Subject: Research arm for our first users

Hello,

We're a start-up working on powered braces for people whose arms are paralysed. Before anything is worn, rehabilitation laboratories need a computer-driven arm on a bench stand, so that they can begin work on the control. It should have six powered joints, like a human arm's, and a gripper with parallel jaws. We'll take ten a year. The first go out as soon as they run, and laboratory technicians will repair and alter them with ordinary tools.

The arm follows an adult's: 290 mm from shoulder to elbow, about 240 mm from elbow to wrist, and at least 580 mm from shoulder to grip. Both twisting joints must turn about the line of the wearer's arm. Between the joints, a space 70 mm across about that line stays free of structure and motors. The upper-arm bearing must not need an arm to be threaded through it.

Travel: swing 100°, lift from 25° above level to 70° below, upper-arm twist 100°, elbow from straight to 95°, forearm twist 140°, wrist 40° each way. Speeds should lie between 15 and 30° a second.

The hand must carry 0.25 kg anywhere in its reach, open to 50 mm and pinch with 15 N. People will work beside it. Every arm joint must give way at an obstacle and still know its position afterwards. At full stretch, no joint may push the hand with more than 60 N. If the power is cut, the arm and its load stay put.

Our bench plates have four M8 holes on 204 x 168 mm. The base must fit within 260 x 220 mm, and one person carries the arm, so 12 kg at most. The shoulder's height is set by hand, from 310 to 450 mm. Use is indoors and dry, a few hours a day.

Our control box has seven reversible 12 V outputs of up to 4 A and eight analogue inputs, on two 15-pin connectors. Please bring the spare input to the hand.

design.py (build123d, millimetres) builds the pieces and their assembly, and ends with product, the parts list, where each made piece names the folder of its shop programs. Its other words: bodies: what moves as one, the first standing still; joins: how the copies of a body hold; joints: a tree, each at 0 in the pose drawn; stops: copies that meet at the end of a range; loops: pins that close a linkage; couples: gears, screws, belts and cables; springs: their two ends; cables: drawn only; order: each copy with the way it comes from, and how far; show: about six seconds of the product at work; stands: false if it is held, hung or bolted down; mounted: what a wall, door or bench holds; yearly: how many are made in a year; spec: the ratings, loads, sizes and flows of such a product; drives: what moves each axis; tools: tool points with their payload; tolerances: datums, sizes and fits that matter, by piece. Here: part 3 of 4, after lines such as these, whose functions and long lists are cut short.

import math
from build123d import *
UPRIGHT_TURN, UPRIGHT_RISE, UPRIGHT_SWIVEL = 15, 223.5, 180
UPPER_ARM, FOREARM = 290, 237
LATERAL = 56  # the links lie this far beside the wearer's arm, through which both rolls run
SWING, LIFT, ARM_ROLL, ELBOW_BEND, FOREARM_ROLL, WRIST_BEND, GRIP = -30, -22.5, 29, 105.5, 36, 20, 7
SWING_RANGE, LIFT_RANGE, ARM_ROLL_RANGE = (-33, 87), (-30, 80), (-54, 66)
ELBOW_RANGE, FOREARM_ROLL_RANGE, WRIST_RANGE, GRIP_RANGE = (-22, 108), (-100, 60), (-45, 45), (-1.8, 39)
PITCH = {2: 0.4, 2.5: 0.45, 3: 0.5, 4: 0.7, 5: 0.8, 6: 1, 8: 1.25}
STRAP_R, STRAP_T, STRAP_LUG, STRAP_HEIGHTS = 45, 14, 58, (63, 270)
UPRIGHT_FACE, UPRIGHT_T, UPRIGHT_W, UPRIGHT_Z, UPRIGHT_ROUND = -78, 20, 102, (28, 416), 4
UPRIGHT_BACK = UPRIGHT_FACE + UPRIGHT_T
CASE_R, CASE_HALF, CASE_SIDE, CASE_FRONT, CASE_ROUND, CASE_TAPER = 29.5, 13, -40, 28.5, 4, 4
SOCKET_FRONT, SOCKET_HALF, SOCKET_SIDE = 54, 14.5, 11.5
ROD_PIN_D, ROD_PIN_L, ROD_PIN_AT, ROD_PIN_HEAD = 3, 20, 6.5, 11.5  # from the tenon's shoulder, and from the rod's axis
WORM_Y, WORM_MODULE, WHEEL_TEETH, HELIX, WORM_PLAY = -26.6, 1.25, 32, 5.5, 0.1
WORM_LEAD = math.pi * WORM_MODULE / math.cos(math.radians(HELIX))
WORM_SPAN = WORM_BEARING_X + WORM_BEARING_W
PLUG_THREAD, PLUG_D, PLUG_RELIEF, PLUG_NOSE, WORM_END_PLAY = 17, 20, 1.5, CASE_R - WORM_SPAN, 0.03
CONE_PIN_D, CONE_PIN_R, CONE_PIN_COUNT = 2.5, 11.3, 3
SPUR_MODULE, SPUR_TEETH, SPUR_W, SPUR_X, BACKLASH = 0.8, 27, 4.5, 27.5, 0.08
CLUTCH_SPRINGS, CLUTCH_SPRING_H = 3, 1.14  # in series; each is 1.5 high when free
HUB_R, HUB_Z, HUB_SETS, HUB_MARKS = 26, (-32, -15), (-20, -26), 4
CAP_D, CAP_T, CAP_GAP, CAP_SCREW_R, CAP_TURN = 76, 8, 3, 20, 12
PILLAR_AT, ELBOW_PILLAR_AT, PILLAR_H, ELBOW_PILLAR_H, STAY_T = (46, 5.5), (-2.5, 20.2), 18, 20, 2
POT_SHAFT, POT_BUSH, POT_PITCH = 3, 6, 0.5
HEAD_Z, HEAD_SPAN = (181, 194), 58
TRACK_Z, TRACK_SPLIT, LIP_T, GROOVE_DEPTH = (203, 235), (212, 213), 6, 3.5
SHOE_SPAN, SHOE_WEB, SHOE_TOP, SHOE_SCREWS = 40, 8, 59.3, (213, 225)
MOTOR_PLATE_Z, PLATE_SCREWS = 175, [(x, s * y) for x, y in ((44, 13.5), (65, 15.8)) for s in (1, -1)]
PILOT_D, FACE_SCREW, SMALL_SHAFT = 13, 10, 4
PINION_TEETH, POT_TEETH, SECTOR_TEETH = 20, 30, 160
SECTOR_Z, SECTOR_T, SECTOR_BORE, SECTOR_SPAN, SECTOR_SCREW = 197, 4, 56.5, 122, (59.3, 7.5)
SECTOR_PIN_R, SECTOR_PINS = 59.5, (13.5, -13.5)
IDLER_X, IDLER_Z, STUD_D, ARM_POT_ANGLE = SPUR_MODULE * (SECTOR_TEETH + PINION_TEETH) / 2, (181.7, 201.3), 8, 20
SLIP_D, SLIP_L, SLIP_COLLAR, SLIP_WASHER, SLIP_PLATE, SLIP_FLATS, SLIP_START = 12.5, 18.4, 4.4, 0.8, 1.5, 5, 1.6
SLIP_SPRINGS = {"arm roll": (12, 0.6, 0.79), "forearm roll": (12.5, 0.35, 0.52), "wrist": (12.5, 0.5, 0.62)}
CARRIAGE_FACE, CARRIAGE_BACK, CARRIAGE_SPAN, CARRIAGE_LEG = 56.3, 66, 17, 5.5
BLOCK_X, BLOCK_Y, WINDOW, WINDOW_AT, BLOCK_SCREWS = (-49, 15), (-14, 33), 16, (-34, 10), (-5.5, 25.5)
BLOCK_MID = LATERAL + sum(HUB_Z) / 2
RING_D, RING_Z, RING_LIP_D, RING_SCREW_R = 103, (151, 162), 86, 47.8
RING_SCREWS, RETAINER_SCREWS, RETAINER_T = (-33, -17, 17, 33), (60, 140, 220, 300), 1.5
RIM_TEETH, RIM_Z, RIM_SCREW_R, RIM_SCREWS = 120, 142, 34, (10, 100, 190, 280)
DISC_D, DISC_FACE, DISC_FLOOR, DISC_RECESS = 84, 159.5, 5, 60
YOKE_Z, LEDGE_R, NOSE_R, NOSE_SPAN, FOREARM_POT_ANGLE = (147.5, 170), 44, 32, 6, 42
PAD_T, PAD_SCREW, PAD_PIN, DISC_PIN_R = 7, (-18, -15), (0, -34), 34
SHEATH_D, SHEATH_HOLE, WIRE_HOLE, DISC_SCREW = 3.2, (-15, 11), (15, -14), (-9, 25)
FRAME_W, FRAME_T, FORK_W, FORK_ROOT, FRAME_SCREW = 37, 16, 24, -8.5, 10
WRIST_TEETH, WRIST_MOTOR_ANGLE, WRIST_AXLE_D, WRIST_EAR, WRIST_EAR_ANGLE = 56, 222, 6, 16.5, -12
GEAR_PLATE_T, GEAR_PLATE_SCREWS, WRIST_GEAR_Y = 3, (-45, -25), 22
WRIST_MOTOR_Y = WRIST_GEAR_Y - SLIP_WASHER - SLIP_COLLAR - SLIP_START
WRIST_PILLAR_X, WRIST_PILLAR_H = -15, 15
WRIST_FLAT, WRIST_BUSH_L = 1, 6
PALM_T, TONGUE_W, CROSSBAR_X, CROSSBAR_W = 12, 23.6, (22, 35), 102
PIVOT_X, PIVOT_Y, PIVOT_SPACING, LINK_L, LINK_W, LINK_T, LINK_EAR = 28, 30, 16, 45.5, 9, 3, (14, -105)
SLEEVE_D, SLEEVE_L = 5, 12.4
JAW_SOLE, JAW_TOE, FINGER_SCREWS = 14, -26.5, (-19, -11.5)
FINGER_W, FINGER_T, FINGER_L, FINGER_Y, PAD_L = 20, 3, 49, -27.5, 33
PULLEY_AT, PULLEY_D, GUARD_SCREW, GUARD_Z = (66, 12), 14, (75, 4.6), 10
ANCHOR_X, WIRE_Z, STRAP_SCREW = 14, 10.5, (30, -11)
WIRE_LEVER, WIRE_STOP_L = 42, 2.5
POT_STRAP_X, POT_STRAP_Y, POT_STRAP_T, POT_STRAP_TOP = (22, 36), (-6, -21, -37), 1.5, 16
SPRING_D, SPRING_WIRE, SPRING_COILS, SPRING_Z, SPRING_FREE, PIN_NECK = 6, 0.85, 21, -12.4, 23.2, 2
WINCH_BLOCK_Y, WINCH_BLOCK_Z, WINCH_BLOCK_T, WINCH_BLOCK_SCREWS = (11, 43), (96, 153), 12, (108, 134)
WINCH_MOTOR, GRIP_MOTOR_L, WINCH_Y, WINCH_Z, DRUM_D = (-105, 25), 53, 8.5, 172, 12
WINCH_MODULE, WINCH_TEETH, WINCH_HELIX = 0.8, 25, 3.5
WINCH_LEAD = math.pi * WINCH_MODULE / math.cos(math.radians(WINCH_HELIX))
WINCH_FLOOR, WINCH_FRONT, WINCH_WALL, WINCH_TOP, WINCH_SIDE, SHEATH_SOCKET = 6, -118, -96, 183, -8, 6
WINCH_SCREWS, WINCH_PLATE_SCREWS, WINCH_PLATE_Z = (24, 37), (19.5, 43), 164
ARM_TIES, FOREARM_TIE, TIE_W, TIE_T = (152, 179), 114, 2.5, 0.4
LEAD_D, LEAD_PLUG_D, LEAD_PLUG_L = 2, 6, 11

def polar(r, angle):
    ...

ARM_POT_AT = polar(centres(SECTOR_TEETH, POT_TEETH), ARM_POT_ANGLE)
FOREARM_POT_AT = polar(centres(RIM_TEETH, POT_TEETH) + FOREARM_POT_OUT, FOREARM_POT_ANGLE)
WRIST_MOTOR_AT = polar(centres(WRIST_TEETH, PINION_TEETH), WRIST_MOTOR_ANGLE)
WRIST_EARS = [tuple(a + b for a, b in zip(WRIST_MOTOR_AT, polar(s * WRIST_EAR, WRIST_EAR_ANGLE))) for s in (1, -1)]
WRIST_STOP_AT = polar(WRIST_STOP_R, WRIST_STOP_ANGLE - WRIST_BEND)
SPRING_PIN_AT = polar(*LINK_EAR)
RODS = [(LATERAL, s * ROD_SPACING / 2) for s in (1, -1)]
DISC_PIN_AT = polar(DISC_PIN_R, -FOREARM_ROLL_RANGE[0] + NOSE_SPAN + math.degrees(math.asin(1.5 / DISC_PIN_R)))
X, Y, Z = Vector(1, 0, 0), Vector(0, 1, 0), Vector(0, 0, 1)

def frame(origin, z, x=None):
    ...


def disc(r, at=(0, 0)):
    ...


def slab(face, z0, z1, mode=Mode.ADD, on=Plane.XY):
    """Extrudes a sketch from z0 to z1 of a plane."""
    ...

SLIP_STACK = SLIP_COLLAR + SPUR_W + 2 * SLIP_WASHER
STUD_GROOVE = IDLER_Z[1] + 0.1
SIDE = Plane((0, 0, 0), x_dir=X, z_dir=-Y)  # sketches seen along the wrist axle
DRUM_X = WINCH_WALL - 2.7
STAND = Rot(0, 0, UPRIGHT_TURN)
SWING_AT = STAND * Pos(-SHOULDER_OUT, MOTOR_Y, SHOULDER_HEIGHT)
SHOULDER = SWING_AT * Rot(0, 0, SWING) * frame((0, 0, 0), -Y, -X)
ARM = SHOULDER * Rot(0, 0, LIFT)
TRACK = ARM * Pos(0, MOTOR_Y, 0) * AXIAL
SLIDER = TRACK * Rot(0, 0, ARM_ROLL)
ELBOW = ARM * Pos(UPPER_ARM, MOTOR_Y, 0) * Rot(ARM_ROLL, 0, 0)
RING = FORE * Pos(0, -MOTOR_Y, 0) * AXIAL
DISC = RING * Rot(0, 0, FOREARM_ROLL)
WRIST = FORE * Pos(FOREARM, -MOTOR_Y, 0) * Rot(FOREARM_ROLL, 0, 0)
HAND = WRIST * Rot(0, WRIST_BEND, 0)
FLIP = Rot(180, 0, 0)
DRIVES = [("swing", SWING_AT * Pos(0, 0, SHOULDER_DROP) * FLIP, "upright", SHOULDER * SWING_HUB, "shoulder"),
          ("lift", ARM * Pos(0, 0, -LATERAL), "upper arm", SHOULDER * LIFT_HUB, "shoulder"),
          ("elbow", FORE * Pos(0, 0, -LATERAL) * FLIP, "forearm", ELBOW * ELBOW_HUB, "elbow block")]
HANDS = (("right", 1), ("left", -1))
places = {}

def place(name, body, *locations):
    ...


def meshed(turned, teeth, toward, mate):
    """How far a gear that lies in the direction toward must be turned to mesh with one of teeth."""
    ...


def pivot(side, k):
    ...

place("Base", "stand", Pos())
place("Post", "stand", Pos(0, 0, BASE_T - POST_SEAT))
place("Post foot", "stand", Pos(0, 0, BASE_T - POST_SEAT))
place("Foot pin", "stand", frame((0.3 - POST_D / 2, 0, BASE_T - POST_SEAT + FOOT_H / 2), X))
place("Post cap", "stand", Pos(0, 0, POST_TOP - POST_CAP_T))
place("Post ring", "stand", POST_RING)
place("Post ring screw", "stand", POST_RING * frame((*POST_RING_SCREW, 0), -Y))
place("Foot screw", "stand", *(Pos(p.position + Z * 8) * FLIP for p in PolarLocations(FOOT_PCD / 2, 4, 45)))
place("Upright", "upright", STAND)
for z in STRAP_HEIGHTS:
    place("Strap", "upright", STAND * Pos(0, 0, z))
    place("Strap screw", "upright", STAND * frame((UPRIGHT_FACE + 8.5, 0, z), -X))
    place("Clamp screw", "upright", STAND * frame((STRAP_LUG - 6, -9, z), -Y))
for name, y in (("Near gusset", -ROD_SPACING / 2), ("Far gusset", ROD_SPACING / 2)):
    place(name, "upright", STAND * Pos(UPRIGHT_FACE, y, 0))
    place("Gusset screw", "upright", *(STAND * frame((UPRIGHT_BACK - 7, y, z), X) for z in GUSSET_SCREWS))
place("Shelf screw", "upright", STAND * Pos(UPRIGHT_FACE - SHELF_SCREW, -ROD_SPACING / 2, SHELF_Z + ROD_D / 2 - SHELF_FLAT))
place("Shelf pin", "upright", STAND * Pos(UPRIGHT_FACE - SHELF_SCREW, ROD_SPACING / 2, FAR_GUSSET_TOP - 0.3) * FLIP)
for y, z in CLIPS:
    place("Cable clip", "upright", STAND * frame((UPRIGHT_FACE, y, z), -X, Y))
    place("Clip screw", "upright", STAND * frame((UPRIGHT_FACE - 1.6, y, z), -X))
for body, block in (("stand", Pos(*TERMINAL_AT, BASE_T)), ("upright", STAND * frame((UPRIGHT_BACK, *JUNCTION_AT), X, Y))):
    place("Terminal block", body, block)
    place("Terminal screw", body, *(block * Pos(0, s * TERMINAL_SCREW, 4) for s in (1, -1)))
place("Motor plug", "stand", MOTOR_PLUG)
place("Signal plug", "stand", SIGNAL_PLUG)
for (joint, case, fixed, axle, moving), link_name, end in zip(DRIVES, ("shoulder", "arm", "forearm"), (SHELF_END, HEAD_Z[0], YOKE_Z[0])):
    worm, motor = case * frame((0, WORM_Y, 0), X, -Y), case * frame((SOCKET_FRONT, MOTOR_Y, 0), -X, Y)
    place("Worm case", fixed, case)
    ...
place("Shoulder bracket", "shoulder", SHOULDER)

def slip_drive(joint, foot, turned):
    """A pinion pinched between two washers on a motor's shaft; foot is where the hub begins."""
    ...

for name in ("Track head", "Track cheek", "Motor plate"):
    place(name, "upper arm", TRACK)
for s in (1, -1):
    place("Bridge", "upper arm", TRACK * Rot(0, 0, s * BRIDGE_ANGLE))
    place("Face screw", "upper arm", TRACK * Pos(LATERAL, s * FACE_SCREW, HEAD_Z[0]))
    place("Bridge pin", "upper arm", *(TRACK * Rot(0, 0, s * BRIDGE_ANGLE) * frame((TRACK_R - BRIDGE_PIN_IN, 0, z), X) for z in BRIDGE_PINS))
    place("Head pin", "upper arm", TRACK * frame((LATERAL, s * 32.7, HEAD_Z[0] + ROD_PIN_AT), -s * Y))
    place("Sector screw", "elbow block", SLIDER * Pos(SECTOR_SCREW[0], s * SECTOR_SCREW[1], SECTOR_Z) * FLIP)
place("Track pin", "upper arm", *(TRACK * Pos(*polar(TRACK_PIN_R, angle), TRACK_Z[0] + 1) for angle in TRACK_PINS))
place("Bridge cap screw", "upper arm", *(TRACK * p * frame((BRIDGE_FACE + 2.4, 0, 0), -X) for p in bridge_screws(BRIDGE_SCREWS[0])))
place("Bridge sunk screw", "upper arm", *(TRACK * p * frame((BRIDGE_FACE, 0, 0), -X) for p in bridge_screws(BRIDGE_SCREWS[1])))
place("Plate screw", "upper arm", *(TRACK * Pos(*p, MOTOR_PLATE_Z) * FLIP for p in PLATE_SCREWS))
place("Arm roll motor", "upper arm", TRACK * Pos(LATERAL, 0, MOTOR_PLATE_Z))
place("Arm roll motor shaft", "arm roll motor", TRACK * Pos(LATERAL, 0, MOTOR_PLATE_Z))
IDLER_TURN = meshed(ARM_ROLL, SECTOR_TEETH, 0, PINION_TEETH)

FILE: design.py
slip_drive("arm roll", TRACK * Pos(LATERAL, 0, MOTOR_PLATE_Z + SLIP_START), meshed(IDLER_TURN, PINION_TEETH, 180, PINION_TEETH))
place("Idler", "idler", TRACK * Pos(IDLER_X, 0, IDLER_Z[0]) * Rot(0, 0, IDLER_TURN))
place("Idler stud", "upper arm", TRACK * Pos(IDLER_X, 0, 0))
place("Idler clip", "upper arm", TRACK * Pos(IDLER_X, 0, STUD_GROOVE) * Rot(0, 0, 180))
place("Arm roll pot", "upper arm", TRACK * Pos(*ARM_POT_AT, HEAD_Z[1] - 4))
place("Arm roll pot shaft", "arm roll pot", TRACK * Pos(*ARM_POT_AT, HEAD_Z[1] - 4))
place("Pot pinion", "arm roll pot", TRACK * Pos(*ARM_POT_AT, SECTOR_Z - 1) * Rot(0, 0, meshed(ARM_ROLL, SECTOR_TEETH, ARM_POT_ANGLE, POT_TEETH)))
place("Shoe", "elbow block", SLIDER)
place("Shoe liner", "elbow block", SLIDER, SLIDER * Pos(0, 0, sum(TRACK_Z)) * FLIP)
place("Carriage", "elbow block", SLIDER)
place("Sector pin", "elbow block", *(SLIDER * Pos(*polar(SECTOR_PIN_R, angle), SECTOR_Z + 0.2) for angle in SECTOR_PINS))
place("Shoe screw", "elbow block", *(SLIDER * frame((CARRIAGE_BACK, 0, z), X) for z in SHOE_SCREWS))
place("Roll sector", "elbow block", SLIDER * Pos(0, 0, SECTOR_Z))
place("Cable eye", "elbow block", SLIDER * Pos(0, 0, SECTOR_Z))
place("Window block", "elbow block", ELBOW)
place("Block screw", "elbow block", *(SLIDER * Pos(BLOCK_MID, y, UPPER_ARM + BLOCK_X[0] - CARRIAGE_LEG) * FLIP for y in BLOCK_SCREWS))

# ---- Forearm roll ----
place("Forearm yoke", "forearm", RING)
place("Yoke pin", "forearm", *(RING * frame((x + ROD_PIN_HEAD - 0.5, y, YOKE_Z[0] + ROD_PIN_AT), -X) for x, y in RODS))
place("Shaft bush", "forearm", RING * Pos(*FOREARM_POT_AT, YOKE_Z[0]))
place("Forearm ring", "forearm", RING)
place("Ring screw", "forearm", *(RING * Pos(*polar(RING_SCREW_R, a), YOKE_Z[1] - 3.2) for a in RING_SCREWS))
place("Ring bearing outer", "forearm", RING * Pos(0, 0, RING_Z[0]))
place("Ring bearing inner", "wrist", RING * Pos(0, 0, RING_Z[0]))
place("Retainer", "forearm", RING * Pos(0, 0, RING_Z[0] - RETAINER_T))
place("Retainer screw", "forearm", *(RING * Pos(*polar(RING_SCREW_R, a), RING_Z[0] - RETAINER_T) * FLIP for a in RETAINER_SCREWS))
place("Forearm roll motor", "forearm", RING * Pos(LATERAL, 0, YOKE_Z[1]) * FLIP)
place("Forearm roll motor shaft", "forearm roll motor", RING * Pos(LATERAL, 0, YOKE_Z[1]) * FLIP)
place("Yoke motor screw", "forearm", *(RING * Pos(LATERAL, s * FACE_SCREW, YOKE_Z[0] + 6.5) * FLIP for s in (1, -1)))
slip_drive("forearm roll", RING * Pos(LATERAL, 0, RIM_Z + SLIP_STACK - SLIP_WASHER) * FLIP, -meshed(FOREARM_ROLL, RIM_TEETH, 0, PINION_TEETH))
place("Forearm roll pot", "forearm", RING * Pos(*FOREARM_POT_AT, YOKE_Z[1]) * FLIP)
place("Forearm roll pot shaft", "forearm roll pot", RING * Pos(*FOREARM_POT_AT, YOKE_Z[1]) * FLIP)
place("Pot pinion", "forearm roll pot", RING * Pos(*FOREARM_POT_AT, RIM_Z + SPUR_W) * Rot(0, 0, meshed(FOREARM_ROLL, RIM_TEETH, FOREARM_POT_ANGLE, POT_TEETH)) * FLIP)
for body, pinion in places["Pot pinion"]:
    place("Pinion set screw", body, pinion * frame((0, POT_SHAFT / 2 - 0.015 + 3, (SPUR_W + 10) / 2), Y))
place("Wire bush", "wrist", DISC * Pos(*WIRE_HOLE, DISC_FACE))
place("Roll gear", "wrist", DISC)
place("Wrist disc", "wrist", DISC)
place("Roll gear screw", "wrist", *(DISC * Pos(*polar(RIM_SCREW_R, a), RIM_Z) * FLIP for a in RIM_SCREWS))
place("Stop pad", "wrist", DISC * Pos(0, 0, DISC_FACE))
place("Pad screw", "wrist", DISC * Pos(*PAD_SCREW, DISC_FACE + PAD_T))
place("Disc screw", "wrist", DISC * Pos(*DISC_SCREW, DISC_FACE))
place("Disc pin", "wrist", *(DISC * Pos(*p, DISC_FACE + PAD_T - 14) for p in (PAD_PIN, DISC_PIN_AT)))

# ---- Wrist ----
OUT = frame((0, 0, 0), Y, X)
WRIST_MOTOR = WRIST * Pos(WRIST_MOTOR_AT[0], WRIST_MOTOR_Y, WRIST_MOTOR_AT[1]) * OUT
WRIST_PINION = WRIST_MOTOR * Rot(0, 0, meshed(0, WRIST_TEETH, -WRIST_MOTOR_ANGLE, PINION_TEETH))
WRIST_STAY = WRIST * Pos(0, -FRAME_W / 2 - WRIST_PILLAR_H, 0) * SIDE.location
place("Wrist frame", "wrist", WRIST)
place("Frame screw", "wrist", *(DISC * Pos(0, s * FRAME_SCREW, DISC_FACE - DISC_FLOOR) * FLIP for s in (1, -1)))
place("Wrist bush", "wrist", *(WRIST * frame((0, s * FORK_W / 2, 0), s * Y) for s in (1, -1)))
place("Gear plate", "wrist", WRIST * Pos(0, FRAME_W / 2 + GEAR_PLATE_T, 0) * SIDE.location)
place("Gear plate screw", "wrist", *(WRIST * Pos(x, FRAME_W / 2 + GEAR_PLATE_T, z) * OUT for x, z in [(x, 1) for x in GEAR_PLATE_SCREWS] + WRIST_EARS))
place("Wrist motor", "wrist", WRIST_MOTOR)
place("Wrist motor shaft", "wrist motor", WRIST_PINION)
slip_drive("wrist", WRIST_PINION * Pos(0, 0, SLIP_START), 0)
place("Wrist axle", "palm", HAND * OUT)
place("Wrist sector", "palm", WRIST * Pos(0, WRIST_GEAR_Y + SECTOR_T, 0) * SIDE.location)
place("Wrist stop pin", "palm", WRIST * Pos(0, WRIST_GEAR_Y + SECTOR_T, 0) * SIDE.location * Pos(*WRIST_STOP_AT, -0.8))
place("Palm set screw", "palm", HAND * Pos(0, -3, WRIST_AXLE_D / 2 - 0.015 - WRIST_FLAT + 4))
place("Wrist pillar", "wrist", WRIST_STAY * Pos(WRIST_PILLAR_X, 0, -WRIST_PILLAR_H))
place("Wrist stay", "wrist", WRIST_STAY)
place("Stay screw", "wrist", WRIST_STAY * Pos(WRIST_PILLAR_X, 0, STAY_T))
place("Wrist pot", "wrist", WRIST_STAY * Pos(0, 0, STAY_T) * FLIP)
place("Wrist pot shaft", "palm", WRIST_STAY * Pos(0, 0, STAY_T) * FLIP)

# ---- Gripper ----
LINK_Z, SPRING_ENDS = SLEEVE_L / 2, []
place("Palm", "palm", HAND)
place("Sheath anchor", "palm", HAND * Pos(ANCHOR_X, 0, 0))
for side, s in HANDS:
    for k, which in enumerate(("inner", "outer")):
        body, arm = f"{side} {which} link", pivot(s, k)
        place("Link" if k else "Wire link", body, arm * (Pos(0, 0, LINK_Z) if s > 0 else Pos(0, 0, LINK_Z + LINK_T) * FLIP))
        place("Link" if k else "Spring link", body, arm * (Pos(0, 0, -LINK_Z - LINK_T) if s > 0 else Pos(0, 0, -LINK_Z) * FLIP))
        for x in (0, LINK_L):
            place("Pivot sleeve", body, arm * Pos(x, 0, -LINK_Z))
            place("Pivot washer", body, arm * Pos(x, 0, LINK_Z + LINK_T))
            place("Pivot screw", body, arm * Pos(x, 0, LINK_Z + LINK_T + 0.5))
            place("Pivot nut", body, arm * Pos(x, 0, -LINK_Z - LINK_T) * FLIP)
    jaw = pivot(s, 0) * Pos(LINK_L, 0, 0) * Rot(0, 0, -s * GRIP) * Rot(90 - 90 * s, 0, 0)
    place("Jaw", side + " jaw", jaw)
    place("Finger", side + " jaw", jaw)
    place("Finger screw", side + " jaw", *(jaw * frame((JAW_SOLE + FINGER_T, y, 0), X) for y in FINGER_SCREWS))
    place("Finger pad", side + " jaw", *(jaw * Pos(0, y, 0) * SIDE.location for y in (FINGER_Y, FINGER_Y + FINGER_T + 1)))
    pulley, ear = HAND * Pos(PULLEY_AT[0], s * PULLEY_AT[1], 0), pivot(s, 0) * Pos(SPRING_PIN_AT[0], s * SPRING_PIN_AT[1], 0)
    place("Pulley", side + " pulley", pulley * Pos(0, 0, LINK_Z))
    place("Pulley pin", "palm", pulley * Pos(0, 0, SPRING_Z - PIN_NECK))
    place("Pulley guard", "palm", HAND * (Pos(0, 0, GUARD_Z) if s > 0 else Pos(0, 0, GUARD_Z + 1.5) * FLIP))
    place("Guard spacer", "palm", HAND * Pos(GUARD_SCREW[0], s * GUARD_SCREW[1], PALM_T / 2))
    place("Guard screw", "palm", HAND * Pos(GUARD_SCREW[0], s * GUARD_SCREW[1], GUARD_Z + 1.5))
    place("Spring pin", side + " inner link", ear * Pos(0, 0, SPRING_Z - PIN_NECK))
    place("Wire stop", side + " inner link", pivot(s, 0) * frame((WIRE_LEVER, s * LINK_W / 2, LINK_Z + LINK_T / 2), s * Y))
    a, b = (pulley * Pos(0, 0, SPRING_Z)).position, (ear * Pos(0, 0, SPRING_Z)).position
    SPRING_L, along = (b - a).length - 3, (b - a).normalized()
    SPRING_ENDS.append((a + along * 1.5, b - along * 1.5))
    place("Jaw spring", "palm", frame(a + along * 1.5, along))
place("Pot strap", "palm", HAND)
place("Pot strap screw", "palm", HAND * Pos(*STRAP_SCREW, PALM_T / 2 + POT_STRAP_T))
place("Grip pot", "palm", pivot(-1, 0) * Pos(0, 0, POT_STRAP_TOP) * FLIP)
place("Grip pot shaft", "left inner link", pivot(-1, 0) * Pos(0, 0, POT_STRAP_TOP) * FLIP)

# ---- Grip actuator ----
WINCH_DECK = WINCH_BLOCK_Z[1] + WINCH_FLOOR
WINCH_AXLE = STAND * frame((WINCH_MOTOR[0], WINCH_Y, WINCH_Z), X, Y)
place("Winch block", "upright", STAND)
place("Winch block screw", "upright", *(STAND * frame((UPRIGHT_BACK - 7, sum(WINCH_BLOCK_Y) / 2, z), X) for z in WINCH_BLOCK_SCREWS))
place("Winch head", "upright", STAND)
place("Winch head screw", "upright", *(STAND * Pos(UPRIGHT_FACE - WINCH_BLOCK_T / 2, y, WINCH_DECK) for y in WINCH_SCREWS))
place("Grip motor", "upright", STAND * Pos(*WINCH_MOTOR, WINCH_BLOCK_Z[1]))
place("Grip motor cap", "upright", STAND * Pos(*WINCH_MOTOR, WINCH_BLOCK_Z[1] - GRIP_MOTOR_L))
place("Grip motor shaft", "grip motor", STAND * Pos(*WINCH_MOTOR, WINCH_BLOCK_Z[1]))
place("Face screw", "upright", *(STAND * Pos(WINCH_MOTOR[0], WINCH_MOTOR[1] + s * FACE_SCREW, WINCH_DECK) for s in (1, -1)))
place("Winch worm", "grip motor", STAND * Pos(*WINCH_MOTOR, WINCH_Z))
place("Pinion set screw", "grip motor", STAND * Pos(*WINCH_MOTOR, WINCH_Z) * frame((0, SMALL_SHAFT / 2 - 0.5 + 3, -10), Y))
place("Winch wheel", "drum", WINCH_AXLE * Rot(0, 0, -90 / WINCH_TEETH))
place("Winch plate", "upright", STAND * Pos(WINCH_FRONT - 3, 0, 0) * Plane.YZ.location)
place("Winch plate screw", "upright", *(STAND * frame((WINCH_FRONT - 3, y, WINCH_PLATE_Z), -X) for y in WINCH_PLATE_SCREWS))
place("Winch axle", "upright", STAND * frame((WINCH_WALL, WINCH_Y, WINCH_Z), -X))

# ---- Harness ----
TIES = [TRACK * Pos(*RODS[1], z) for z in ARM_TIES] + [RING * Pos(*RODS[1], FOREARM_TIE) * Rot(0, 0, 180)]

POT_PLUG, SPARE_PLUG = RING * frame((67, -54, 170), (1, -2, 4)), HAND * frame((126, -80, -17), (3, -1, 0))
place("Lacing", "upper arm", *TIES[:2])
place("Lacing", "forearm", TIES[2])
place("Lead plug", "forearm", POT_PLUG)
place("Lead plug", "palm", SPARE_PLUG)

# ==== Materials, finishes and bought units ====
GOLD, BARE, GREY, DARK, BLACK = "#c9a03a anodised aluminium", "aluminium", "#8d8b84 anodised aluminium", "#4a4743 anodised aluminium", "black anodised aluminium"
STEEL, BLACKENED, BRONZE, BRASS, CAN = "steel", "blackened steel", "bronze", "brass", "stainless steel"
FIBRE, PLASTIC, BLUE = "#6b5238 plastic", "black plastic", "#2a5cab plastic"
JOINT_MOTOR = "DC gear motor 12 V, 30 mm, 70:1, 115 rpm, 1.06 N m at 3 A, 1.45 N m at 4 A"
ARM_ROLL_MOTOR = "DC gear motor 12 V, 30 mm, 250:1, 32 rpm, 0.7 N m at 1 A, 0.85 N m at 1.2 A"
FOREARM_ROLL_MOTOR = "DC gear motor 12 V, 25 mm, 330:1, 24 rpm, 0.35 N m at 0.6 A"
WRIST_GEARMOTOR = "DC gear motor 12 V, 22 mm, 700:1, 11 rpm, 0.6 N m at 0.5 A"
GRIP_MOTOR = "DC gear motor 12 V, 28 mm, 21:1, 380 rpm, 0.08 N m at 1 A"
FLAT_POT, ELBOW_POT, WRIST_POT, GRIP_POT = (f"potentiometer 10 kOhm, one turn, {d} mm" for d in (22, 25, 12, 10))
ARM_POT, FOREARM_POT = "potentiometer 10 kOhm, three turns, 14 mm", "potentiometer 10 kOhm, three turns, 13 mm, long bush"
THRUST_BEARING = "thrust ball bearing F8-16M, 8x16x5"
THIN_BEARING = "thin-section four-point ball bearing 76.2x88.9x6.35"
FACE_HOLES = [(0, FACE_SCREW), (0, -FACE_SCREW)]
EAR_HOLES = [(x - WRIST_MOTOR_AT[0], WRIST_MOTOR_AT[1] - z) for x, z in WRIST_EARS]


def make_jaw_spring():
    """It pulls 30 N with the jaws shut and 12 N with them open, which still keeps 4 N on each wire."""
    with BuildPart() as spring:
        slab(disc(SPRING_D / 2) - disc(SPRING_D / 2 - SPRING_WIRE), 0, SPRING_L)
    return spring.part


def thread(d, z0, z1, pitch=None, male=True, at=(0, 0)):
    return {"male": male, "d": d, "pitch": pitch or PITCH[d], "from": [*at, z0], "to": [*at, z1]}


def face_threads(holes, m=2.5):
    return [thread(m, 0, -5, male=False, at=p) for p in holes]


def made(name, material, finish, **more):
    return {name: {"folder": name.lower().replace(" ", "_"), "material": material, "finish": finish, **more}}


def bought(name, grams, finish=STEEL, **more):
    return {"bought": name, "grams": grams, "finish": finish, **more}


def standoff(height):
    return bought(f"hexagon standoff M3x{height}, male and female", 3, threads=[thread(3, 0, -4), thread(3, height, height - 6, male=False)])


def sensor(name, grams, finish, bush):
    return bought(name, grams, finish, threads=[thread(POT_BUSH, 0, bush, POT_PITCH)])


PIECES = {
    **made("Base", "aluminium 6061-T6", BARE),
    **made("Post", "aluminium 6061-T6", BARE),
    **made("Post foot", "aluminium 6061-T6", BARE),
    **made("Post cap", "aluminium 6061-T6", BARE),
    **made("Post ring", "aluminium 6061-T6", BARE),
    **made("Strap", "aluminium 6061-T6", BARE),
    **made("Upright", "aluminium 6061-T6", BARE),
    **made("Near gusset", "aluminium 6061-T6", BARE),
    **made("Far gusset", "aluminium 6061-T6", BARE),
    **made("Worm case", "aluminium 6061-T6", GOLD, threads=[{**thread(PLUG_THREAD, 0, PLUG_NOSE, 1, False), "from": [-CASE_R, WORM_Y, 0], "to": [-WORM_SPAN, WORM_Y, 0]}]),
    **made("Worm lid", "aluminium 7075-T6", GOLD),
    **made("Worm plug", "aluminium 6061-T6", GOLD, threads=[thread(PLUG_THREAD, PLUG_RELIEF, PLUG_NOSE - 1, 1)]),
    **made("Worm", "alloy steel 42CrMo4", STEEL),
    **made("Worm wheel", "phosphor bronze", BRONZE),
    **made("Axle", "alloy steel 42CrMo4", STEEL),
    **made("Pressure plate", "alloy steel 42CrMo4", STEEL),
    **made("Drag washer", "phenolic laminate", FIBRE),
    **made("Hub spacer", "aluminium 6061-T6", BARE),
    **made("Thrust collar", "steel C45", BLACKENED),
    **made("Spur gear", "steel C45", STEEL),
    **made("Long shoulder rod", "aluminium 7075-T6", GOLD),
    **made("Short shoulder rod", "aluminium 7075-T6", GOLD),
    **made("Long arm rod", "aluminium 7075-T6", GOLD),
    **made("Short arm rod", "aluminium 7075-T6", GOLD),
    **made("Long forearm rod", "aluminium 7075-T6", GOLD),
    **made("Short forearm rod", "aluminium 7075-T6", GOLD),
    **made("Shoulder bracket", "aluminium 6061-T6", GREY),
    **made("Cap", "aluminium 6061-T6", BARE),
    **made("Shoulder stay", "aluminium 6061-T6", DARK),
    **made("Elbow stay", "aluminium 6061-T6", DARK),
    **made("Track head", "aluminium 6061-T6", GOLD),
    **made("Track cheek", "aluminium 6061-T6", GOLD),
    **made("Bridge", "aluminium 6061-T6", BARE),
    **made("Motor plate", "aluminium 6061-T6", GOLD),
    **made("Shoe", "aluminium 7075-T6", BARE),
    **made("Shoe liner", "PTFE", "#d8d6cc plastic"),
    **made("Carriage", "aluminium 7075-T6", GOLD),
    **made("Roll sector", "steel C45", BLACKENED),
    **made("Cable eye", "phenolic laminate", FIBRE),
    **made("Slip hub", "steel C45", STEEL),
    **made("Slip washer", "phenolic laminate", FIBRE),
    **made("Slip plate", "steel C45", STEEL),
    **made("Slip pinion", "steel C45", STEEL),
    **made("Idler stud", "alloy steel 42CrMo4", STEEL),
    **made("Idler", "phosphor bronze", BRONZE),
    **made("Pot pinion", "brass C360", BRASS),
    **made("Window block", "aluminium 6061-T6", GOLD),
    **made("Forearm yoke", "aluminium 6061-T6", GOLD),
    **made("Forearm ring", "aluminium 6061-T6", DARK),
    **made("Retainer", "aluminium 6061-T6", DARK),
    **made("Roll gear", "aluminium 7075-T6", DARK),
    **made("Wrist disc", "aluminium 6061-T6", GREY),
    **made("Stop pad", "aluminium 6061-T6", GREY),
    **made("Wrist frame", "aluminium 6061-T6", GOLD),
    **made("Gear plate", "aluminium 6061-T6", BARE),
    **made("Wrist sector", "steel C45", BLACKENED),
    **made("Wrist axle", "stainless steel 303", STEEL),
    **made("Wrist stay", "aluminium 6061-T6", GOLD),
    **made("Palm", "aluminium 6061-T6", GOLD, threads=[{**thread(4, 0, 0, male=False), "from": [ANCHOR_X, 0, PALM_T / 2], "to": [ANCHOR_X, 0, -PALM_T / 2]}]),
    **made("Link", "aluminium 6061-T6", GOLD),
    **made("Wire link", "aluminium 6061-T6", GOLD),
    **made("Spring link", "aluminium 6061-T6", GOLD),
    **made("Pivot sleeve", "brass C360", BRASS),
    **made("Jaw", "aluminium 6061-T6", BARE),
    **made("Finger", "aluminium 6061-T6", BARE),
    **made("Finger pad", "rubber NR", "#6e2a20 rubber"),
    **made("Pulley", "brass C360", BRASS),
    **made("Pulley guard", "aluminium 6061-T6", BARE),
    **made("Sheath anchor", "stainless steel 303", STEEL, threads=[thread(4, PALM_T / 2 - 1.6, PALM_T / 2 - 9)]),
    **made("Pot strap", "aluminium 5052-H32", BARE),
    **made("Jaw spring", "spring steel", STEEL),
    **made("Winch block", "aluminium 6061-T6", BLACK),
    **made("Winch head", "aluminium 6061-T6", BARE),
    **made("Winch plate", "aluminium 6061-T6", BARE),
    **made("Winch worm", "steel C45", STEEL),
    **made("Winch wheel", "phosphor bronze", BRONZE),
    "Stop pin": bought("hardened dowel pin ISO 8734 5x10", 1.5, material="bearing steel 100Cr6"),
    "Track pin": {"bought": "ISO2338 3x30", "finish": BLACKENED},
    "Cone pin": bought("hardened dowel pin ISO 8734 2.5x8", 0.3, material="bearing steel 100Cr6"),
    "Bridge pin": {"bought": "ISO2338 3x6"},
    "Sector pin": {"bought": "ISO2338 3x10"},
    "Wrist stop pin": bought("hardened dowel pin ISO 8734 4x8", 0.8, BLACKENED, material="bearing steel 100Cr6"),
    "Foot pin": bought("slotted spring pin ISO 8752 6x20", 2.8, material="spring steel"),
    **{name: bought("slotted spring pin ISO 8752 3x20", 0.7, BLACKENED, material="spring steel") for name in ("Rod pin", "Shelf pin", "Head pin", "Yoke pin")},
    "Circlip": bought("circlip DIN 471 15x1", 0.7, BLACKENED, material="spring steel", flexible=True),
    "Idler clip": {"bought": "DIN6799 6", "finish": BLACKENED},
    "Disc pin": {"bought": "ISO2338 3x14"},
    "Pulley pin": bought("grooved pin with neck DIN 1469 3x25", 1.4),
    "Spring pin": bought("grooved pin with neck DIN 1469 3x8", 0.4),
    "Clutch nut": {"bought": "ISO4035 M8"},
    "Slip nut": bought("all-metal prevailing-torque thin lock nut M6", 1.5, threads=[thread(6, 0, 3.2, male=False)]),
    "Pivot nut": {"bought": "ISO10511 M3"},
    "Pivot washer": {"bought": "ISO7089 M3"},
    "Hub bearing outer": {"bought": "BEARING 6902"},
    "Hub bearing inner": {"bought": "BEARING 6902"},
    "Nut bearing outer": {"bought": "BEARING 6902"},
    "Nut bearing inner": {"bought": "BEARING 6902"},
    "Bearing shim": bought("shim ring DIN 988 20x28x0.3", 0.7),  # chosen from 0.1 to 0.5 for an end play under 0.1
    "Worm bearing outer": {"bought": "BEARING 688"},
    "Worm bearing inner": {"bought": "BEARING 688"},
    "Thrust bearing outer": bought(THRUST_BEARING, 2.6),
    "Thrust bearing inner": bought(THRUST_BEARING, 1.4),
    "Thrust shim": bought("shim ring 12x16x0.5", 0.3),  # chosen from 0.2 to 0.8 for an end play under 0.05
    "Ring bearing outer": bought(THIN_BEARING, 35),
    "Ring bearing inner": bought(THIN_BEARING, 24),
    "Clutch spring": bought("disc spring DIN 2093 18x8.2x1", 1.6, BLACKENED, material="spring steel"),
    "Drag spring": bought("disc spring DIN 2093 18x8.2x0.5", 0.8, BLACKENED, material="spring steel"),
    **{joint.capitalize() + " slip spring": bought(f"disc spring DIN 2093 {d}x6.2x{t}", round(0.7 * t, 1), BLACKENED, material="spring steel") for joint, (d, t, _) in SLIP_SPRINGS.items()},
    "Key": bought("parallel key DIN 6885 5x5x12", 2),
    "Wrist bush": bought("sintered bronze bush 6x9x6", 2, BRONZE, material="sintered bronze"),
    "Shaft bush": bought("sintered bronze bush 3x5x4", 0.3, BRONZE, material="sintered bronze"),
    "Wire stop": bought("crimp stop sleeve for 0.8 mm wire", 0.1, BRASS, material="copper"),
    "Wire bush": bought("nylon cable bush 8x10x5", 0.2, PLASTIC, material="PA6"),
    "Guard spacer": bought("spacer 3.2x5x4", 0.4),
    "Winch axle": bought("shoulder screw 5x25, thread M4", 6, threads=[thread(4, 0, -5.5)]),
    "Shoulder pillar": standoff(PILLAR_H),
    "Elbow pillar": standoff(ELBOW_PILLAR_H),
    "Wrist pillar": standoff(WRIST_PILLAR_H),
    "Joint motor": bought(JOINT_MOTOR, 180, CAN),
    "Joint motor shaft": bought(JOINT_MOTOR, 7),
    "Arm roll motor": bought(ARM_ROLL_MOTOR, 165, CAN, threads=face_threads(FACE_HOLES)),
    "Arm roll motor shaft": bought(ARM_ROLL_MOTOR, 1.5),
    "Forearm roll motor": bought(FOREARM_ROLL_MOTOR, 90, CAN, threads=face_threads(FACE_HOLES)),
    "Forearm roll motor shaft": bought(FOREARM_ROLL_MOTOR, 3),
    "Wrist motor": bought(WRIST_GEARMOTOR, 68, CAN, threads=face_threads(EAR_HOLES, 3)),
    "Wrist motor shaft": bought(WRIST_GEARMOTOR, 2),
    "Grip motor": bought(GRIP_MOTOR, 120, CAN, threads=face_threads(FACE_HOLES)),
    "Grip motor shaft": bought(GRIP_MOTOR, 2.5),
    "Grip motor cap": bought(GRIP_MOTOR, 3, "#1d8a8c plastic", material="PA6"),
    "Flat pot": sensor(FLAT_POT, 9, PLASTIC, STAY_T),
    "Flat pot shaft": bought(FLAT_POT, 1),
    "Elbow pot": sensor(ELBOW_POT, 18, PLASTIC, STAY_T),
    "Elbow pot shaft": bought(ELBOW_POT, 1),
    "Arm roll pot": sensor(ARM_POT, 8, BLUE, 4),
    "Arm roll pot shaft": bought(ARM_POT, 1),
    "Forearm roll pot": sensor(FOREARM_POT, 9, BLUE, 4),
    "Forearm roll pot shaft": bought(FOREARM_POT, 2),
    "Wrist pot": sensor(WRIST_POT, 3, PLASTIC, 4),
    "Wrist pot shaft": bought(WRIST_POT, 1),
    "Grip pot": sensor(GRIP_POT, 3, "#6e3428 plastic", STAY_T),
    "Grip pot shaft": bought(GRIP_POT, 0.5),
    "Cable clip": bought("nylon P-clip for 8 mm cable", 1, PLASTIC, material="PA6"),
    "Lacing": bought("waxed lacing twine, flat 2.5x0.4", 0.1, PLASTIC, material="fabric", flexible=True),
    "Lead plug": bought("miniature in-line plug and socket, 3 pins, keyed", 1, "#a39c7c plastic", material="PA6"),
    "Terminal block": bought("two-deck terminal block, 24 ways, pitch 2.54, 6 A", 25, PLASTIC, material="PA6"),
    "Motor plug": bought("hooded plug, 15 pins, 7.5 A, keyed", 45, "#5c6c80 plastic", material="ABS"),
    "Signal plug": bought("D-sub plug, 15 pins, metal hood, keyed", 45, "zinc steel", material="zinc"),
    "Foot screw": {"bought": "ISO4762 M6x25"},
    "Strap screw": {"bought": "ISO4762 M8x25", "finish": BLACKENED},
    "Clamp screw": {"bought": "ISO4762 M5x16", "finish": BLACKENED},
    "Post ring screw": {"bought": "ISO4762 M3x12"},
    "Gusset screw": {"bought": "ISO4762 M6x25"},
    "Shelf screw": {"bought": "ISO7380 M4x20"},
    "Clip screw": {"bought": "ISO7380 M3x6", "finish": BLACKENED},
    "Terminal screw": {"bought": "ISO4762 M3x10", "finish": BLACKENED},
    "Lid screw": {"bought": "ISO7380 M2.5x8"},
    "Motor set screw": {"bought": "ISO4026 M4x5", "finish": BLACKENED},
    "Gear set screw": {"bought": "ISO4026 M3x4", "finish": BLACKENED},
    "Hub set screw": {"bought": "ISO4026 M4x12", "finish": BLACKENED},
    "Block set screw": {"bought": "ISO4026 M4x6", "finish": BLACKENED},
    "Cap screw": {"bought": "ISO4762 M3x12"},
    "Stay screw": {"bought": "ISO7380 M3x6"},
    "Face screw": {"bought": "ISO10642 M2.5x10"},
    "Sector screw": {"bought": "ISO7380 M3x10", "finish": BLACKENED},
    "Bridge cap screw": {"bought": "ISO4762 M2.5x6"},
    "Bridge sunk screw": {"bought": "ISO10642 M2.5x10"},
    "Plate screw": {"bought": "ISO4762 M3x12"},
    "Slip set screw": {"bought": "ISO4026 M3x4", "finish": BLACKENED},
    "Shoe screw": {"bought": "ISO10642 M4x16"},
    "Block screw": {"bought": "ISO10642 M4x16"},
    "Ring screw": {"bought": "ISO4762 M3x12"},
    "Retainer screw": {"bought": "ISO7380 M2.5x6", "finish": BLACKENED},
    "Yoke motor screw": {"bought": "ISO4762 M2.5x20"},
    "Roll gear screw": {"bought": "ISO10642 M3x16"},
    "Disc screw": {"bought": "ISO7380 M2.5x6"},
    "Pad screw": {"bought": "ISO10642 M4x12"},
    "Frame screw": {"bought": "ISO4762 M4x12"},
    "Gear plate screw": {"bought": "ISO10642 M3x10", "finish": BLACKENED},
    "Pinion set screw": {"bought": "ISO4026 M3x3", "finish": BLACKENED},
    "Palm set screw": {"bought": "ISO4026 M4x4", "finish": BLACKENED},
    "Pivot screw": {"bought": "ISO4762 M3x25"},
    "Finger screw": {"bought": "ISO4762 M3x10", "finish": BLACKENED},
    "Guard screw": {"bought": "ISO7380 M3x12", "finish": BLACKENED},
    "Pot strap screw": {"bought": "ISO7380 M3x10"},
    "Winch block screw": {"bought": "ISO4762 M4x20"},
    "Winch head screw": {"bought": "ISO4762 M4x12"},
    "Winch plate screw": {"bought": "ISO7380 M2.5x8"},
}


# ==== Joints ====
def spot(link, *p):
    return list((link * Pos(*p)).position)


def toward(link, way):
    return list((link * Pos(way)).position - link.position)


def at(copy):
    name, number = copy.rsplit("-", 1)
    return places[name][int(number) - 1][1]


def share(n, count):
    """The numbers of the copies that worm drive n takes, where each drive has count of them."""
    return range(count * (n - 1) + 1, count * n + 1)


def hinge(name, on, moves, link, axis=Z, span=None, pose=0):
    return {"name": name, "type": "hinge", "on": on, "moves": moves, "at": list(link.position), "axis": toward(link, axis), **({"range": [a - pose for a in span]} if span else {})}


def geared(follows, drive, ratio, follower, driver):
    return {"follows": follows, "drive": drive, "ratio": ratio, "between": [follower, driver]}


# The upright is set by hand, with the straps' screws loosened; it swivels right round, and slides between the post's ring and cap. With the ring moved down, it goes 6 lower, onto the base.
JOINTS = [{"name": "height", "type": "turn-slide", "on": "stand", "moves": "upright", "at": [0, 0, STRAP_HEIGHTS[0]], "axis": [0, 0, 1],
           "range": {"slide": [0, UPRIGHT_RISE], "turn": [-UPRIGHT_SWIVEL, UPRIGHT_SWIVEL]}, "holds_by": ["Strap-1", "Post-1"]},
          hinge("swing", "upright", "shoulder", SWING_AT, Z, SWING_RANGE, SWING),
          {**hinge("lift", "shoulder", "upper arm", SHOULDER, Z, LIFT_RANGE, LIFT), "after": {"elbow": -ELBOW_BEND}},  # it hangs down only with a straight elbow, past the bench's edge
          hinge("arm roll", "upper arm", "elbow block", TRACK * Pos(0, 0, SECTOR_Z), Z, ARM_ROLL_RANGE, ARM_ROLL),
          hinge("elbow", "elbow block", "forearm", ELBOW, Z, ELBOW_RANGE, ELBOW_BEND),
          hinge("forearm roll", "forearm", "wrist", RING * Pos(0, 0, RING_Z[0]), Z, FOREARM_ROLL_RANGE, FOREARM_ROLL),
          hinge("wrist bend", "wrist", "palm", WRIST, Y, WRIST_RANGE, WRIST_BEND),
          hinge("grip", "palm", "right inner link", pivot(1, 0), Z, GRIP_RANGE, GRIP),
          hinge("left grip", "palm", "left inner link", pivot(-1, 0), -Z),
          hinge("arm roll motor", "upper arm", "arm roll motor", at("Arm roll motor shaft-1")),
          hinge("idler", "upper arm", "idler", at("Idler-1")),
          hinge("arm roll pot", "upper arm", "arm roll pot", at("Pot pinion-1")),
          hinge("forearm roll motor", "forearm", "forearm roll motor", at("Slip pinion-2"), -Z),
          hinge("forearm roll pot", "forearm", "forearm roll pot", at("Pot pinion-2"), -Z),
          hinge("wrist motor", "wrist", "wrist motor", WRIST_MOTOR),
          hinge("drum", "upright", "drum", WINCH_AXLE),
          hinge("grip motor", "upright", "grip motor", at("Winch worm-1"))]
WIRE_RATIO = WIRE_LEVER / (DRUM_D / 2 + 0.5)
COUPLES = [geared("idler", "arm roll", -SECTOR_TEETH / PINION_TEETH, "Idler-1", "Roll sector-1"),
           geared("arm roll motor", "idler", -1, "Slip pinion-1", "Idler-1"),
           geared("arm roll pot", "arm roll", -SECTOR_TEETH / POT_TEETH, "Pot pinion-1", "Roll sector-1"),
           geared("forearm roll motor", "forearm roll", -RIM_TEETH / PINION_TEETH, "Slip pinion-2", "Roll gear-1"),
           geared("forearm roll pot", "forearm roll", -RIM_TEETH / POT_TEETH, "Pot pinion-2", "Roll gear-1"),
           geared("wrist motor", "wrist bend", -WRIST_TEETH / PINION_TEETH, "Slip pinion-3", "Wrist sector-1"),
           {"follows": "drum", "drive": "grip", "ratio": WIRE_RATIO, "cable": True},
           {"follows": "left grip", "drive": "drum", "ratio": 1 / WIRE_RATIO, "cable": True},
           geared("grip motor", "drum", -WINCH_TEETH, "Winch worm-1", "Winch wheel-1")]
LOOPS, STOPS = [], [{"joint": "height.slide", "at": 0, "between": ["Strap-1", "Post ring-1"]}, {"joint": "height.slide", "at": UPRIGHT_RISE, "between": ["Strap-2", "Post cap-1"]}]
for n, (joint, case, fixed, axle, moving) in enumerate(DRIVES, 1):
    JOINTS += [hinge(joint + " worm", fixed, joint + " worm", at(f"Worm-{n}")), hinge(joint + " motor", fixed, joint + " motor", at(f"Spur gear-{2 * n}"))]
    COUPLES += [geared(joint + " worm", joint, WHEEL_TEETH * (-1 if joint == "elbow" else 1), f"Worm-{n}", f"Worm wheel-{n}"),
                geared(joint + " motor", joint + " worm", -1, f"Spur gear-{2 * n}", f"Spur gear-{2 * n - 1}")]
for side, s in HANDS:
    JOINTS += [hinge(side + " follower", "palm", side + " outer link", pivot(s, 1), s * Z),
               hinge(side + " jaw", side + " inner link", side + " jaw", pivot(s, 0) * Pos(LINK_L, 0, 0), s * Z),
               hinge(side + " pulley", "palm", side + " pulley", HAND * Pos(PULLEY_AT[0], s * PULLEY_AT[1], LINK_Z), s * Z)]
    LOOPS.append({"between": [side + " outer link", side + " jaw"], "at": spot(pivot(s, 1), LINK_L, 0, 0), "axis": toward(HAND, Z)})
for joint, pairs in (("swing", [("Stop pin-1", "Shoulder bracket-1")] * 2), ("lift", [("Stop pin-2", "Shoulder bracket-1")] * 2), ("elbow", [("Stop pin-3", "Window block-1")] * 2),
                     ("arm roll", [("Shoe-1", "Track pin-1"), ("Shoe-1", "Track pin-2")]), ("forearm roll", [("Disc pin-2", "Forearm yoke-1"), ("Stop pad-1", "Forearm yoke-1")]),
                     ("wrist bend", [("Wrist stop pin-1", "Gear plate-1")] * 2)):
    STOPS += [{"joint": joint, "at": end, "between": list(pair)} for end, pair in zip(next(j for j in JOINTS if j["name"] == joint)["range"], pairs)]

JOINS = [["Post foot-1", "Post-1", "press"], ["Foot pin-1", "Post foot-1", "press"], ["Post cap-1", "Post-1", "glue"], ["Post ring-1", "Post-1", "press"], ["Shelf pin-1", "Far gusset-1", "press"],
         ["Idler stud-1", "Motor plate-1", "press"], ["Wrist stop pin-1", "Wrist sector-1", "press"],
         ["Lacing-1", "Short arm rod-1", "tie"], ["Lacing-2", "Short arm rod-1", "tie"], ["Lacing-3", "Long forearm rod-1", "tie"],
         ["Flat pot shaft-1", "Axle-1", "glue"], ["Flat pot shaft-2", "Axle-2", "glue"], ["Elbow pot shaft-1", "Axle-3", "glue"], ["Wrist pot shaft-1", "Wrist axle-1", "glue"],
         ["Shaft bush-1", "Forearm yoke-1", "press"], ["Wire bush-1", "Wrist disc-1", "press"],
         ["Grip motor cap-1", "Grip motor-1", "glue"], ["Cable eye-1", "Roll sector-1", "press"], ["Wrist sector-1", "Wrist axle-1", "press"], ["Ring bearing outer-1", "Forearm ring-1", "press"], ["Ring bearing inner-1", "Wrist disc-1", "press"]]
for n in (1, 2, 3):
    JOINS += [[f"Stop pin-{n}", f"Worm lid-{n}", "press"], [f"Hub bearing outer-{n}", f"Worm lid-{n}", "press"], [f"Hub bearing inner-{n}", f"Axle-{n}", "press"]]
    JOINS += [[f"{pin}-{k}", f"{holder}-{n}", "press"] for pin, holder, count in (("Cone pin", "Axle", CONE_PIN_COUNT), ("Rod pin", "Worm case", 2)) for k in share(n, count)]
for n in (1, 2):
    JOINS += [[f"Track pin-{n}", "Track head-1", "press"], [f"Disc pin-{n}", "Wrist disc-1", "press"], [f"Wrist bush-{n}", "Wrist frame-1", "press"], [f"Pulley pin-{n}", "Palm-1", "press"],
              [f"Spring pin-{n}", f"Spring link-{n}", "press"], [f"Finger pad-{2 * n - 1}", f"Finger-{n}", "glue"], [f"Finger pad-{2 * n}", f"Finger-{n}", "glue"],
              [f"Head pin-{n}", "Track head-1", "press"], [f"Yoke pin-{n}", "Forearm yoke-1", "press"], [f"Sector pin-{n}", "Carriage-1", "press"],
              [f"Bridge pin-{2 * n - 1}", "Track head-1", "press"], [f"Bridge pin-{2 * n}", "Track cheek-1", "press"]]

# The sector is centred and screwed to the carriage before the holes of its two dowels are reamed through both; they stay a pair.
TOLERANCES = {"together": [["Roll sector", "Carriage"]]}


# ==== Order of assembly ====
def put(*names, way=Z, travel=20, by=None, **more):
    """Copies come in along a direction of the first one's own frame, or of the link named in by."""
    return [{"put": list(names), "from": toward(by or at(names[0]), way), "travel": travel, **more}]


def each(name, *numbers, way=Z, travel=30):
    return [step for n in numbers or range(1, len(places[name]) + 1) for step in put(f"{name}-{n}", way=way, travel=travel)]


def first(*names):
    return [{"put": list(names)}]


def group(name, steps, link, way, travel):
    return [{"group": name, "steps": steps}] + put("@" + name, way=way, travel=travel, by=link)


def unit(name, n=1):
    return f"{name}-{n}", f"{name} shaft-{n}"


def bearing(name, n):
    return f"{name} bearing outer-{n}", f"{name} bearing inner-{n}"


def worm_drive(n, rods):
    case, a, b = DRIVES[n - 1][1], 2 * n - 1, 2 * n
    clutch = first(f"Axle-{n}") + each("Cone pin", *share(n, CONE_PIN_COUNT)) + each("Worm wheel", n) + each("Pressure plate", n)
    motor = first(*unit("Joint motor", n)) + each("Spur gear", b, way=-Z) + each("Gear set screw", b)
    lid = first(f"Worm lid-{n}") + put(*bearing("Hub", n))
    far_end = put(*bearing("Worm", a), way=-Z, travel=60) + each("Thrust shim", a, way=-Z, travel=60) + put(*bearing("Thrust", a), way=-Z, travel=60)
    near_end = put(*bearing("Thrust", b), travel=25) + each("Thrust shim", b, way=-Z) + put(*bearing("Worm", b), way=-Z) + each("Worm plug", n, way=-Z)
    drag = each("Spur gear", a, way=Y) + each("Drag washer", n, way=Y) + [step for k in (b, a) for step in put(f"Drag spring-{k}", way=-Z, travel=30, by=case)]
    springs = [step for k in range(CLUTCH_SPRINGS * (n - 1), CLUTCH_SPRINGS * n) for step in put(f"Clutch spring-{k + 1}", by=case)]
    return (first(f"Worm case-{n}") + far_end + each("Bearing shim", n, way=-Z) + put(*bearing("Nut", n), way=-Z, travel=30) + group(f"clutch {n}", clutch, case, -Z, 45)
            + each("Thrust collar", n) + springs + each("Clutch nut", n) + drag
            + put(f"Worm-{n}", way=-Z, travel=72, lead=WORM_LEAD, at=list(at(f"Worm-{n}").position)) + near_end + each("Gear set screw", a)
            + group(f"motor {n}", motor, case, X, 35) + each("Motor set screw", a, b) + group(f"lid {n}", lid, case, -Z, 30) + each("Lid screw", *range(4 * n - 3, 4 * n + 1))
            + each("Hub spacer", n, way=-Z) + each("Stop pin", n, way=-Z) + each(f"Long {rods} rod") + each(f"Short {rods} rod") + each("Rod pin", a, b, way=-Z))


def lock_hub(n):
    return each("Key", n, way=-Z) + each("Circlip", n, way=-Z)


def feedback(n, pillar_name, stay_name, pot_name, k):
    steps = first(f"{stay_name}-{k}") + put(*unit(pot_name, k), way=-Z)
    return each(pillar_name, k) + group(f"feedback {n}", steps, at(f"{pot_name}-{k}"), -Z, 25) + each("Stay screw", n)


def slip_motor(name, n):
    return group(name.lower(), first(*unit(name)) + each("Slip hub", n) + each("Slip set screw", n), at(name + "-1"), -Z, 45)


def slip_clutch(joint, n):
    springs = [step for k in (1, 2, 3) for step in put(f"{joint.capitalize()} slip spring-{k}", by=at(f"Slip hub-{n}"))]
    return each("Slip washer", 2 * n - 1) + each("Slip pinion", n) + each("Slip washer", 2 * n) + each("Slip plate", n) + springs + each("Slip nut", n)


def jaw_steps(n):
    k, steps = 4 * n - 3, []
    fingers = first(f"Jaw-{n}") + each("Finger", n, way=X) + each("Finger screw", 2 * n - 1, 2 * n) + each("Finger pad", 2 * n - 1) + each("Finger pad", 2 * n, way=-Z) + each("Pivot sleeve", k + 1, k + 3)
    spring_link = first(f"Spring link-{n}") + each("Spring pin", n, way=-Z)
    steps += each("Pivot sleeve", k, k + 2) + put(f"Wire link-{n}", by=HAND) + put(f"Link-{2 * n - 1}", by=HAND) + each("Pivot washer", k, k + 2) + each("Pivot screw", k, k + 2) + group(f"jaw {n}", fingers, HAND, -Z, 30)
    steps += group(f"spring link {n}", spring_link, HAND, -Z, 30) + put(f"Link-{2 * n}", way=-Z, by=HAND) + each("Pivot washer", k + 1, k + 3) + each("Pivot screw", k + 1, k + 3) + each("Pivot nut", k, k + 1, k + 2, k + 3)
    return steps + each("Pulley pin", n) + each("Pulley", n) + each("Guard spacer", n) + put(f"Pulley guard-{n}", by=HAND) + each("Guard screw", n) + put(f"Jaw spring-{n}", way=-Z, by=HAND)


POST_STEPS = first("Post-1") + each("Post foot", way=-Z, travel=40) + each("Foot pin", way=-Z) + each("Post ring", way=-Z, travel=40) + each("Post ring screw")
WINCH_STEPS = (first("Winch head-1") + put(*unit("Grip motor"), way=-Z, travel=35) + each("Grip motor cap", way=-Z) + each("Face screw", 3, 4) + put("Winch wheel-1", by=STAND, travel=30)
               + put("Winch worm-1", travel=30, lead=WINCH_LEAD, at=list(at("Winch worm-1").position)) + each("Pinion set screw", 3) + each("Winch plate", way=-Z) + each("Winch plate screw") + each("Winch axle", travel=40)
               + each("Winch block", way=-Z, travel=10) + each("Winch head screw"))
SHELF_STEPS = first("Far gusset-1") + group("swing drive", worm_drive(1, "shoulder"), STAND, -X, 95) + each("Shelf pin", way=-Z)

UPRIGHT_STEPS = (first("Upright-1") + each("Near gusset", way=-X) + each("Gusset screw", 1, 2) + group("shelf", SHELF_STEPS, STAND, -X, 95) + each("Gusset screw", 3, 4) + each("Shelf screw")
                 + each("Terminal block", 2) + each("Terminal screw", 3, 4)
                 + each("Strap", way=X) + each("Strap screw") + each("Cable clip") + each("Clip screw") + group("winch", WINCH_STEPS, STAND, -X, 30) + each("Winch block screw"))
PLATE_STEPS = (first("Motor plate-1") + each("Idler stud") + slip_motor("Arm roll motor", 1) + each("Face screw", 1, 2) + slip_clutch("arm roll", 1)
               + each("Idler") + each("Idler clip", way=-X, travel=14))
CARRIAGE_STEPS = first("Carriage-1") + put("Window block-1", way=X) + each("Block screw", travel=20) + each("Sector pin", way=-Z) + each("Roll sector", way=-Z) + each("Sector screw") + each("Cable eye")
TRACK_STEPS = (first("Track head-1") + group("motor plate", PLATE_STEPS, TRACK, -Z, 35) + each("Plate screw", travel=14) + put(*unit("Arm roll pot"), way=-Z, travel=30) + each("Pot pinion", 1) + each("Pinion set screw", 1, travel=8)
               + each("Shoe liner", 1) + each("Shoe") + each("Shoe liner", 2, way=-Z) + each("Track pin") + each("Track cheek") + each("Bridge pin", way=-Z, travel=10)
               + each("Bridge", way=-X, travel=10) + each("Bridge cap screw", travel=12) + each("Bridge sunk screw", travel=14)
               + [{"group": "carriage", "steps": CARRIAGE_STEPS}, {"put": ["@carriage"], "path": [toward(SLIDER, move) for move in (Z * 7, X * 3.5, Z * 55)]}] + each("Shoe screw"))
RING_STEPS = (first("Forearm ring-1") + put(*bearing("Ring", 1), way=-Z) + each("Retainer", way=-Z) + each("Retainer screw") + each("Wrist disc") + each("Roll gear", way=-Z) + each("Roll gear screw")
              + each("Wire bush") + each("Disc pin") + each("Stop pad") + each("Pad screw") + each("Disc screw"))
YOKE_STEPS = (first("Forearm yoke-1") + each("Shaft bush", way=-Z) + group("ring", RING_STEPS, RING, -Z, 35) + each("Ring screw") + slip_motor("Forearm roll motor", 2) + each("Yoke motor screw") + slip_clutch("forearm roll", 2)
              + put(*unit("Forearm roll pot"), way=-Z, travel=40) + each("Pot pinion", 2) + each("Pinion set screw", 2, travel=8))
GRIPPER_STEPS = (first("Palm-1") + each("Sheath anchor") + jaw_steps(1) + jaw_steps(2) + group("grip feedback", first("Pot strap-1") + put(*unit("Grip pot"), way=-Z), HAND, Z, 20) + each("Pot strap screw"))
WRIST_DRIVE_STEPS = first("Gear plate-1") + slip_motor("Wrist motor", 3) + each("Gear plate screw", 3, 4)
WRIST_STEPS = (first("Wrist frame-1") + each("Wrist bush") + group("wrist drive", WRIST_DRIVE_STEPS, WRIST, Y, 55) + each("Gear plate screw", 1, 2) + group("gripper", GRIPPER_STEPS, HAND, X, 40)
               + group("wrist axle", first("Wrist axle-1") + each("Wrist sector", way=-Z) + each("Wrist stop pin", way=-Z), WRIST, Y, 70) + each("Palm set screw")
               + slip_clutch("wrist", 3) + feedback(4, "Wrist pillar", "Wrist stay", "Wrist pot", 1))
FOREARM_STEPS = worm_drive(3, "forearm") + group("forearm end", YOKE_STEPS + group("wrist", WRIST_STEPS, WRIST, X, 70) + each("Frame screw"), RING, Z, 30) + each("Yoke pin", way=-Z)
ARM_STEPS = worm_drive(2, "arm") + group("track", TRACK_STEPS, TRACK, Z, 30) + each("Head pin", way=-Z)
ORDER = (first("Base-1") + group("post", POST_STEPS, STAND, Z, 20) + each("Foot screw") + each("Terminal block", 1) + each("Terminal screw", 1, 2) + group("upright", UPRIGHT_STEPS, STAND, Z, 470) + each("Clamp screw") + each("Post cap")
         + put("Shoulder bracket-1", by=STAND, travel=30) + lock_hub(1) + each("Hub set screw", 1, 2)
         + feedback(1, "Shoulder pillar", "Shoulder stay", "Flat pot", 1) + each("Cap", 1) + each("Cap screw", 1, 2)
         + [{"group": "upper arm", "steps": ARM_STEPS}, {"put": ["@upper arm"], "turn": {"at": list(ARM.position), "axis": toward(ARM, Z), "angle": -LIFT}, "path": [toward(SHOULDER, Z * 16.6), toward(SHOULDER, X * 90)]}]
         + lock_hub(2) + each("Hub set screw", 3, 4) + feedback(2, "Shoulder pillar", "Shoulder stay", "Flat pot", 2) + each("Cap", 2) + each("Cap screw", 3, 4)
         + group("forearm", FOREARM_STEPS, ELBOW, -Z, 25) + lock_hub(3) + each("Block set screw") + feedback(3, "Elbow pillar", "Elbow stay", "Elbow pot", 1)
         + put("Wire stop-1", by=HAND) + put("Wire stop-2", by=HAND) + [{"put": [f"Lacing-{n}"], "in_place": "tied"} for n in (1, 2, 3)] + each("Lead plug", travel=12) + each("Motor plug") + each("Signal plug"))


# ==== Cables ====
def run(body, link, *points):
    return [(body, (link * Pos(*p)).position) for p in points]


def tied(body, off, *ties):
    return [point for tie in ties for point in run(body, tie, (off, 0, 0))]


def plugged(body, plug, end):
    """Into one of the two ends of a lead's plug."""
    return run(body, plug, *((0, 0, abs(end * LEAD_PLUG_L - z)) for z in (0, 3)))


def under_cap(n):
    """The lead of the swing's or the lift's potentiometer: it lies in the gap that neither boss of the cap reaches, 2 mm clear of them and of the stay."""
    _, case, body, _, _ = DRIVES[n]
    return run(body, case, *((x, y, HUB_Z[0] - CAP_GAP / 2) for x, y in ((47, 14), (35, 5), (28, 0.5), (20, -1.5))), (9.5, 1, 0.5 - SOCKET_HALF - PILLAR_H - STAY_T))


def cable(d, finish, route):
    """A smooth cable through the points of a route."""
    chords = [(b - a).normalized() for (_, a), (_, b) in zip(route, route[1:])]
    ways = [chords[0], *((a + b).normalized() for a, b in zip(chords, chords[1:])), chords[-1]]
    return {"d": d, "finish": finish, "through": [[body, list(p), list(way)] for (body, p), way in zip(route, ways)]}


def pull_wire(side, s):
    """From the drum through the sheath, round a pulley and through an inner link to its stop."""
    (x, y), r = PULLEY_AT, PULLEY_D / 2 - 0.7
    return (run("drum", STAND, (DRUM_X, WINCH_Y, WIRE_HEIGHT)) + SHEATH + run("palm", HAND, (ANCHOR_X + 6, s * 0.5, WIRE_Z), (x - 10, s * (y - r - 0.8), 8))
            + run("palm", HAND, *((x + r * math.sin(a), s * (y - r * math.cos(a)), 8) for a in (0, math.pi / 4, math.pi / 2))) + run(side + " inner link", pivot(s, 0), *((WIRE_LEVER, s * y, LINK_Z + LINK_T / 2) for y in (-LINK_W / 2, 0, LINK_W / 2 + WIRE_STOP_L))))


BENCH, SLEEVING, GREY_SLEEVE, RUBBER = Pos(), "#66753a plastic", "#77705c plastic", "black rubber"
ORANGE, YELLOW, VIOLET, WHITE = (c + " plastic" for c in ("#c8641e", "#d2b52a", "#3a2a58", "#d8d6cc"))
WIRE_HEIGHT = WINCH_Z + DRUM_D / 2 + 0.5
# The sheath slides in the roll's eye and in the disc. It is 890 long and needs 700 with the elbow straight; the rest stands in a free loop before the upper arm.
# It is wound steel with a PTFE liner of 1.8 bore, in which both pull wires run
SHEATH = (run("upright", STAND, *((DRUM_X, y, WIRE_HEIGHT) for y in (WINCH_SIDE + SHEATH_SOCKET, WINCH_SIDE, WINCH_SIDE - 20))) + run("upright", BENCH, (-113, -88, 185), (-170, -178, 210), (-222, -236, 241))
          + run("shoulder", BENCH, (-268, -242, 277)) + run("upper arm", BENCH, (-313, -182, 322), (-332, -92, 352))
          + run("elbow block", SLIDER, (-2, 0, 188), (0, 0, 210)) + run("elbow block", ELBOW, (-52, 4, 0))
          + run("forearm", RING, (-6, 30, 85)) + run("wrist", DISC, (-14.5, 11.5, 150), (-15, 10.5, 164)) + run("wrist", WRIST, (-35, 4, 13.5))
          + run("palm", HAND, (ANCHOR_X - 11, 0, WIRE_Z), (ANCHOR_X - 4 + SHEATH_SOCKET, 0, WIRE_Z)))
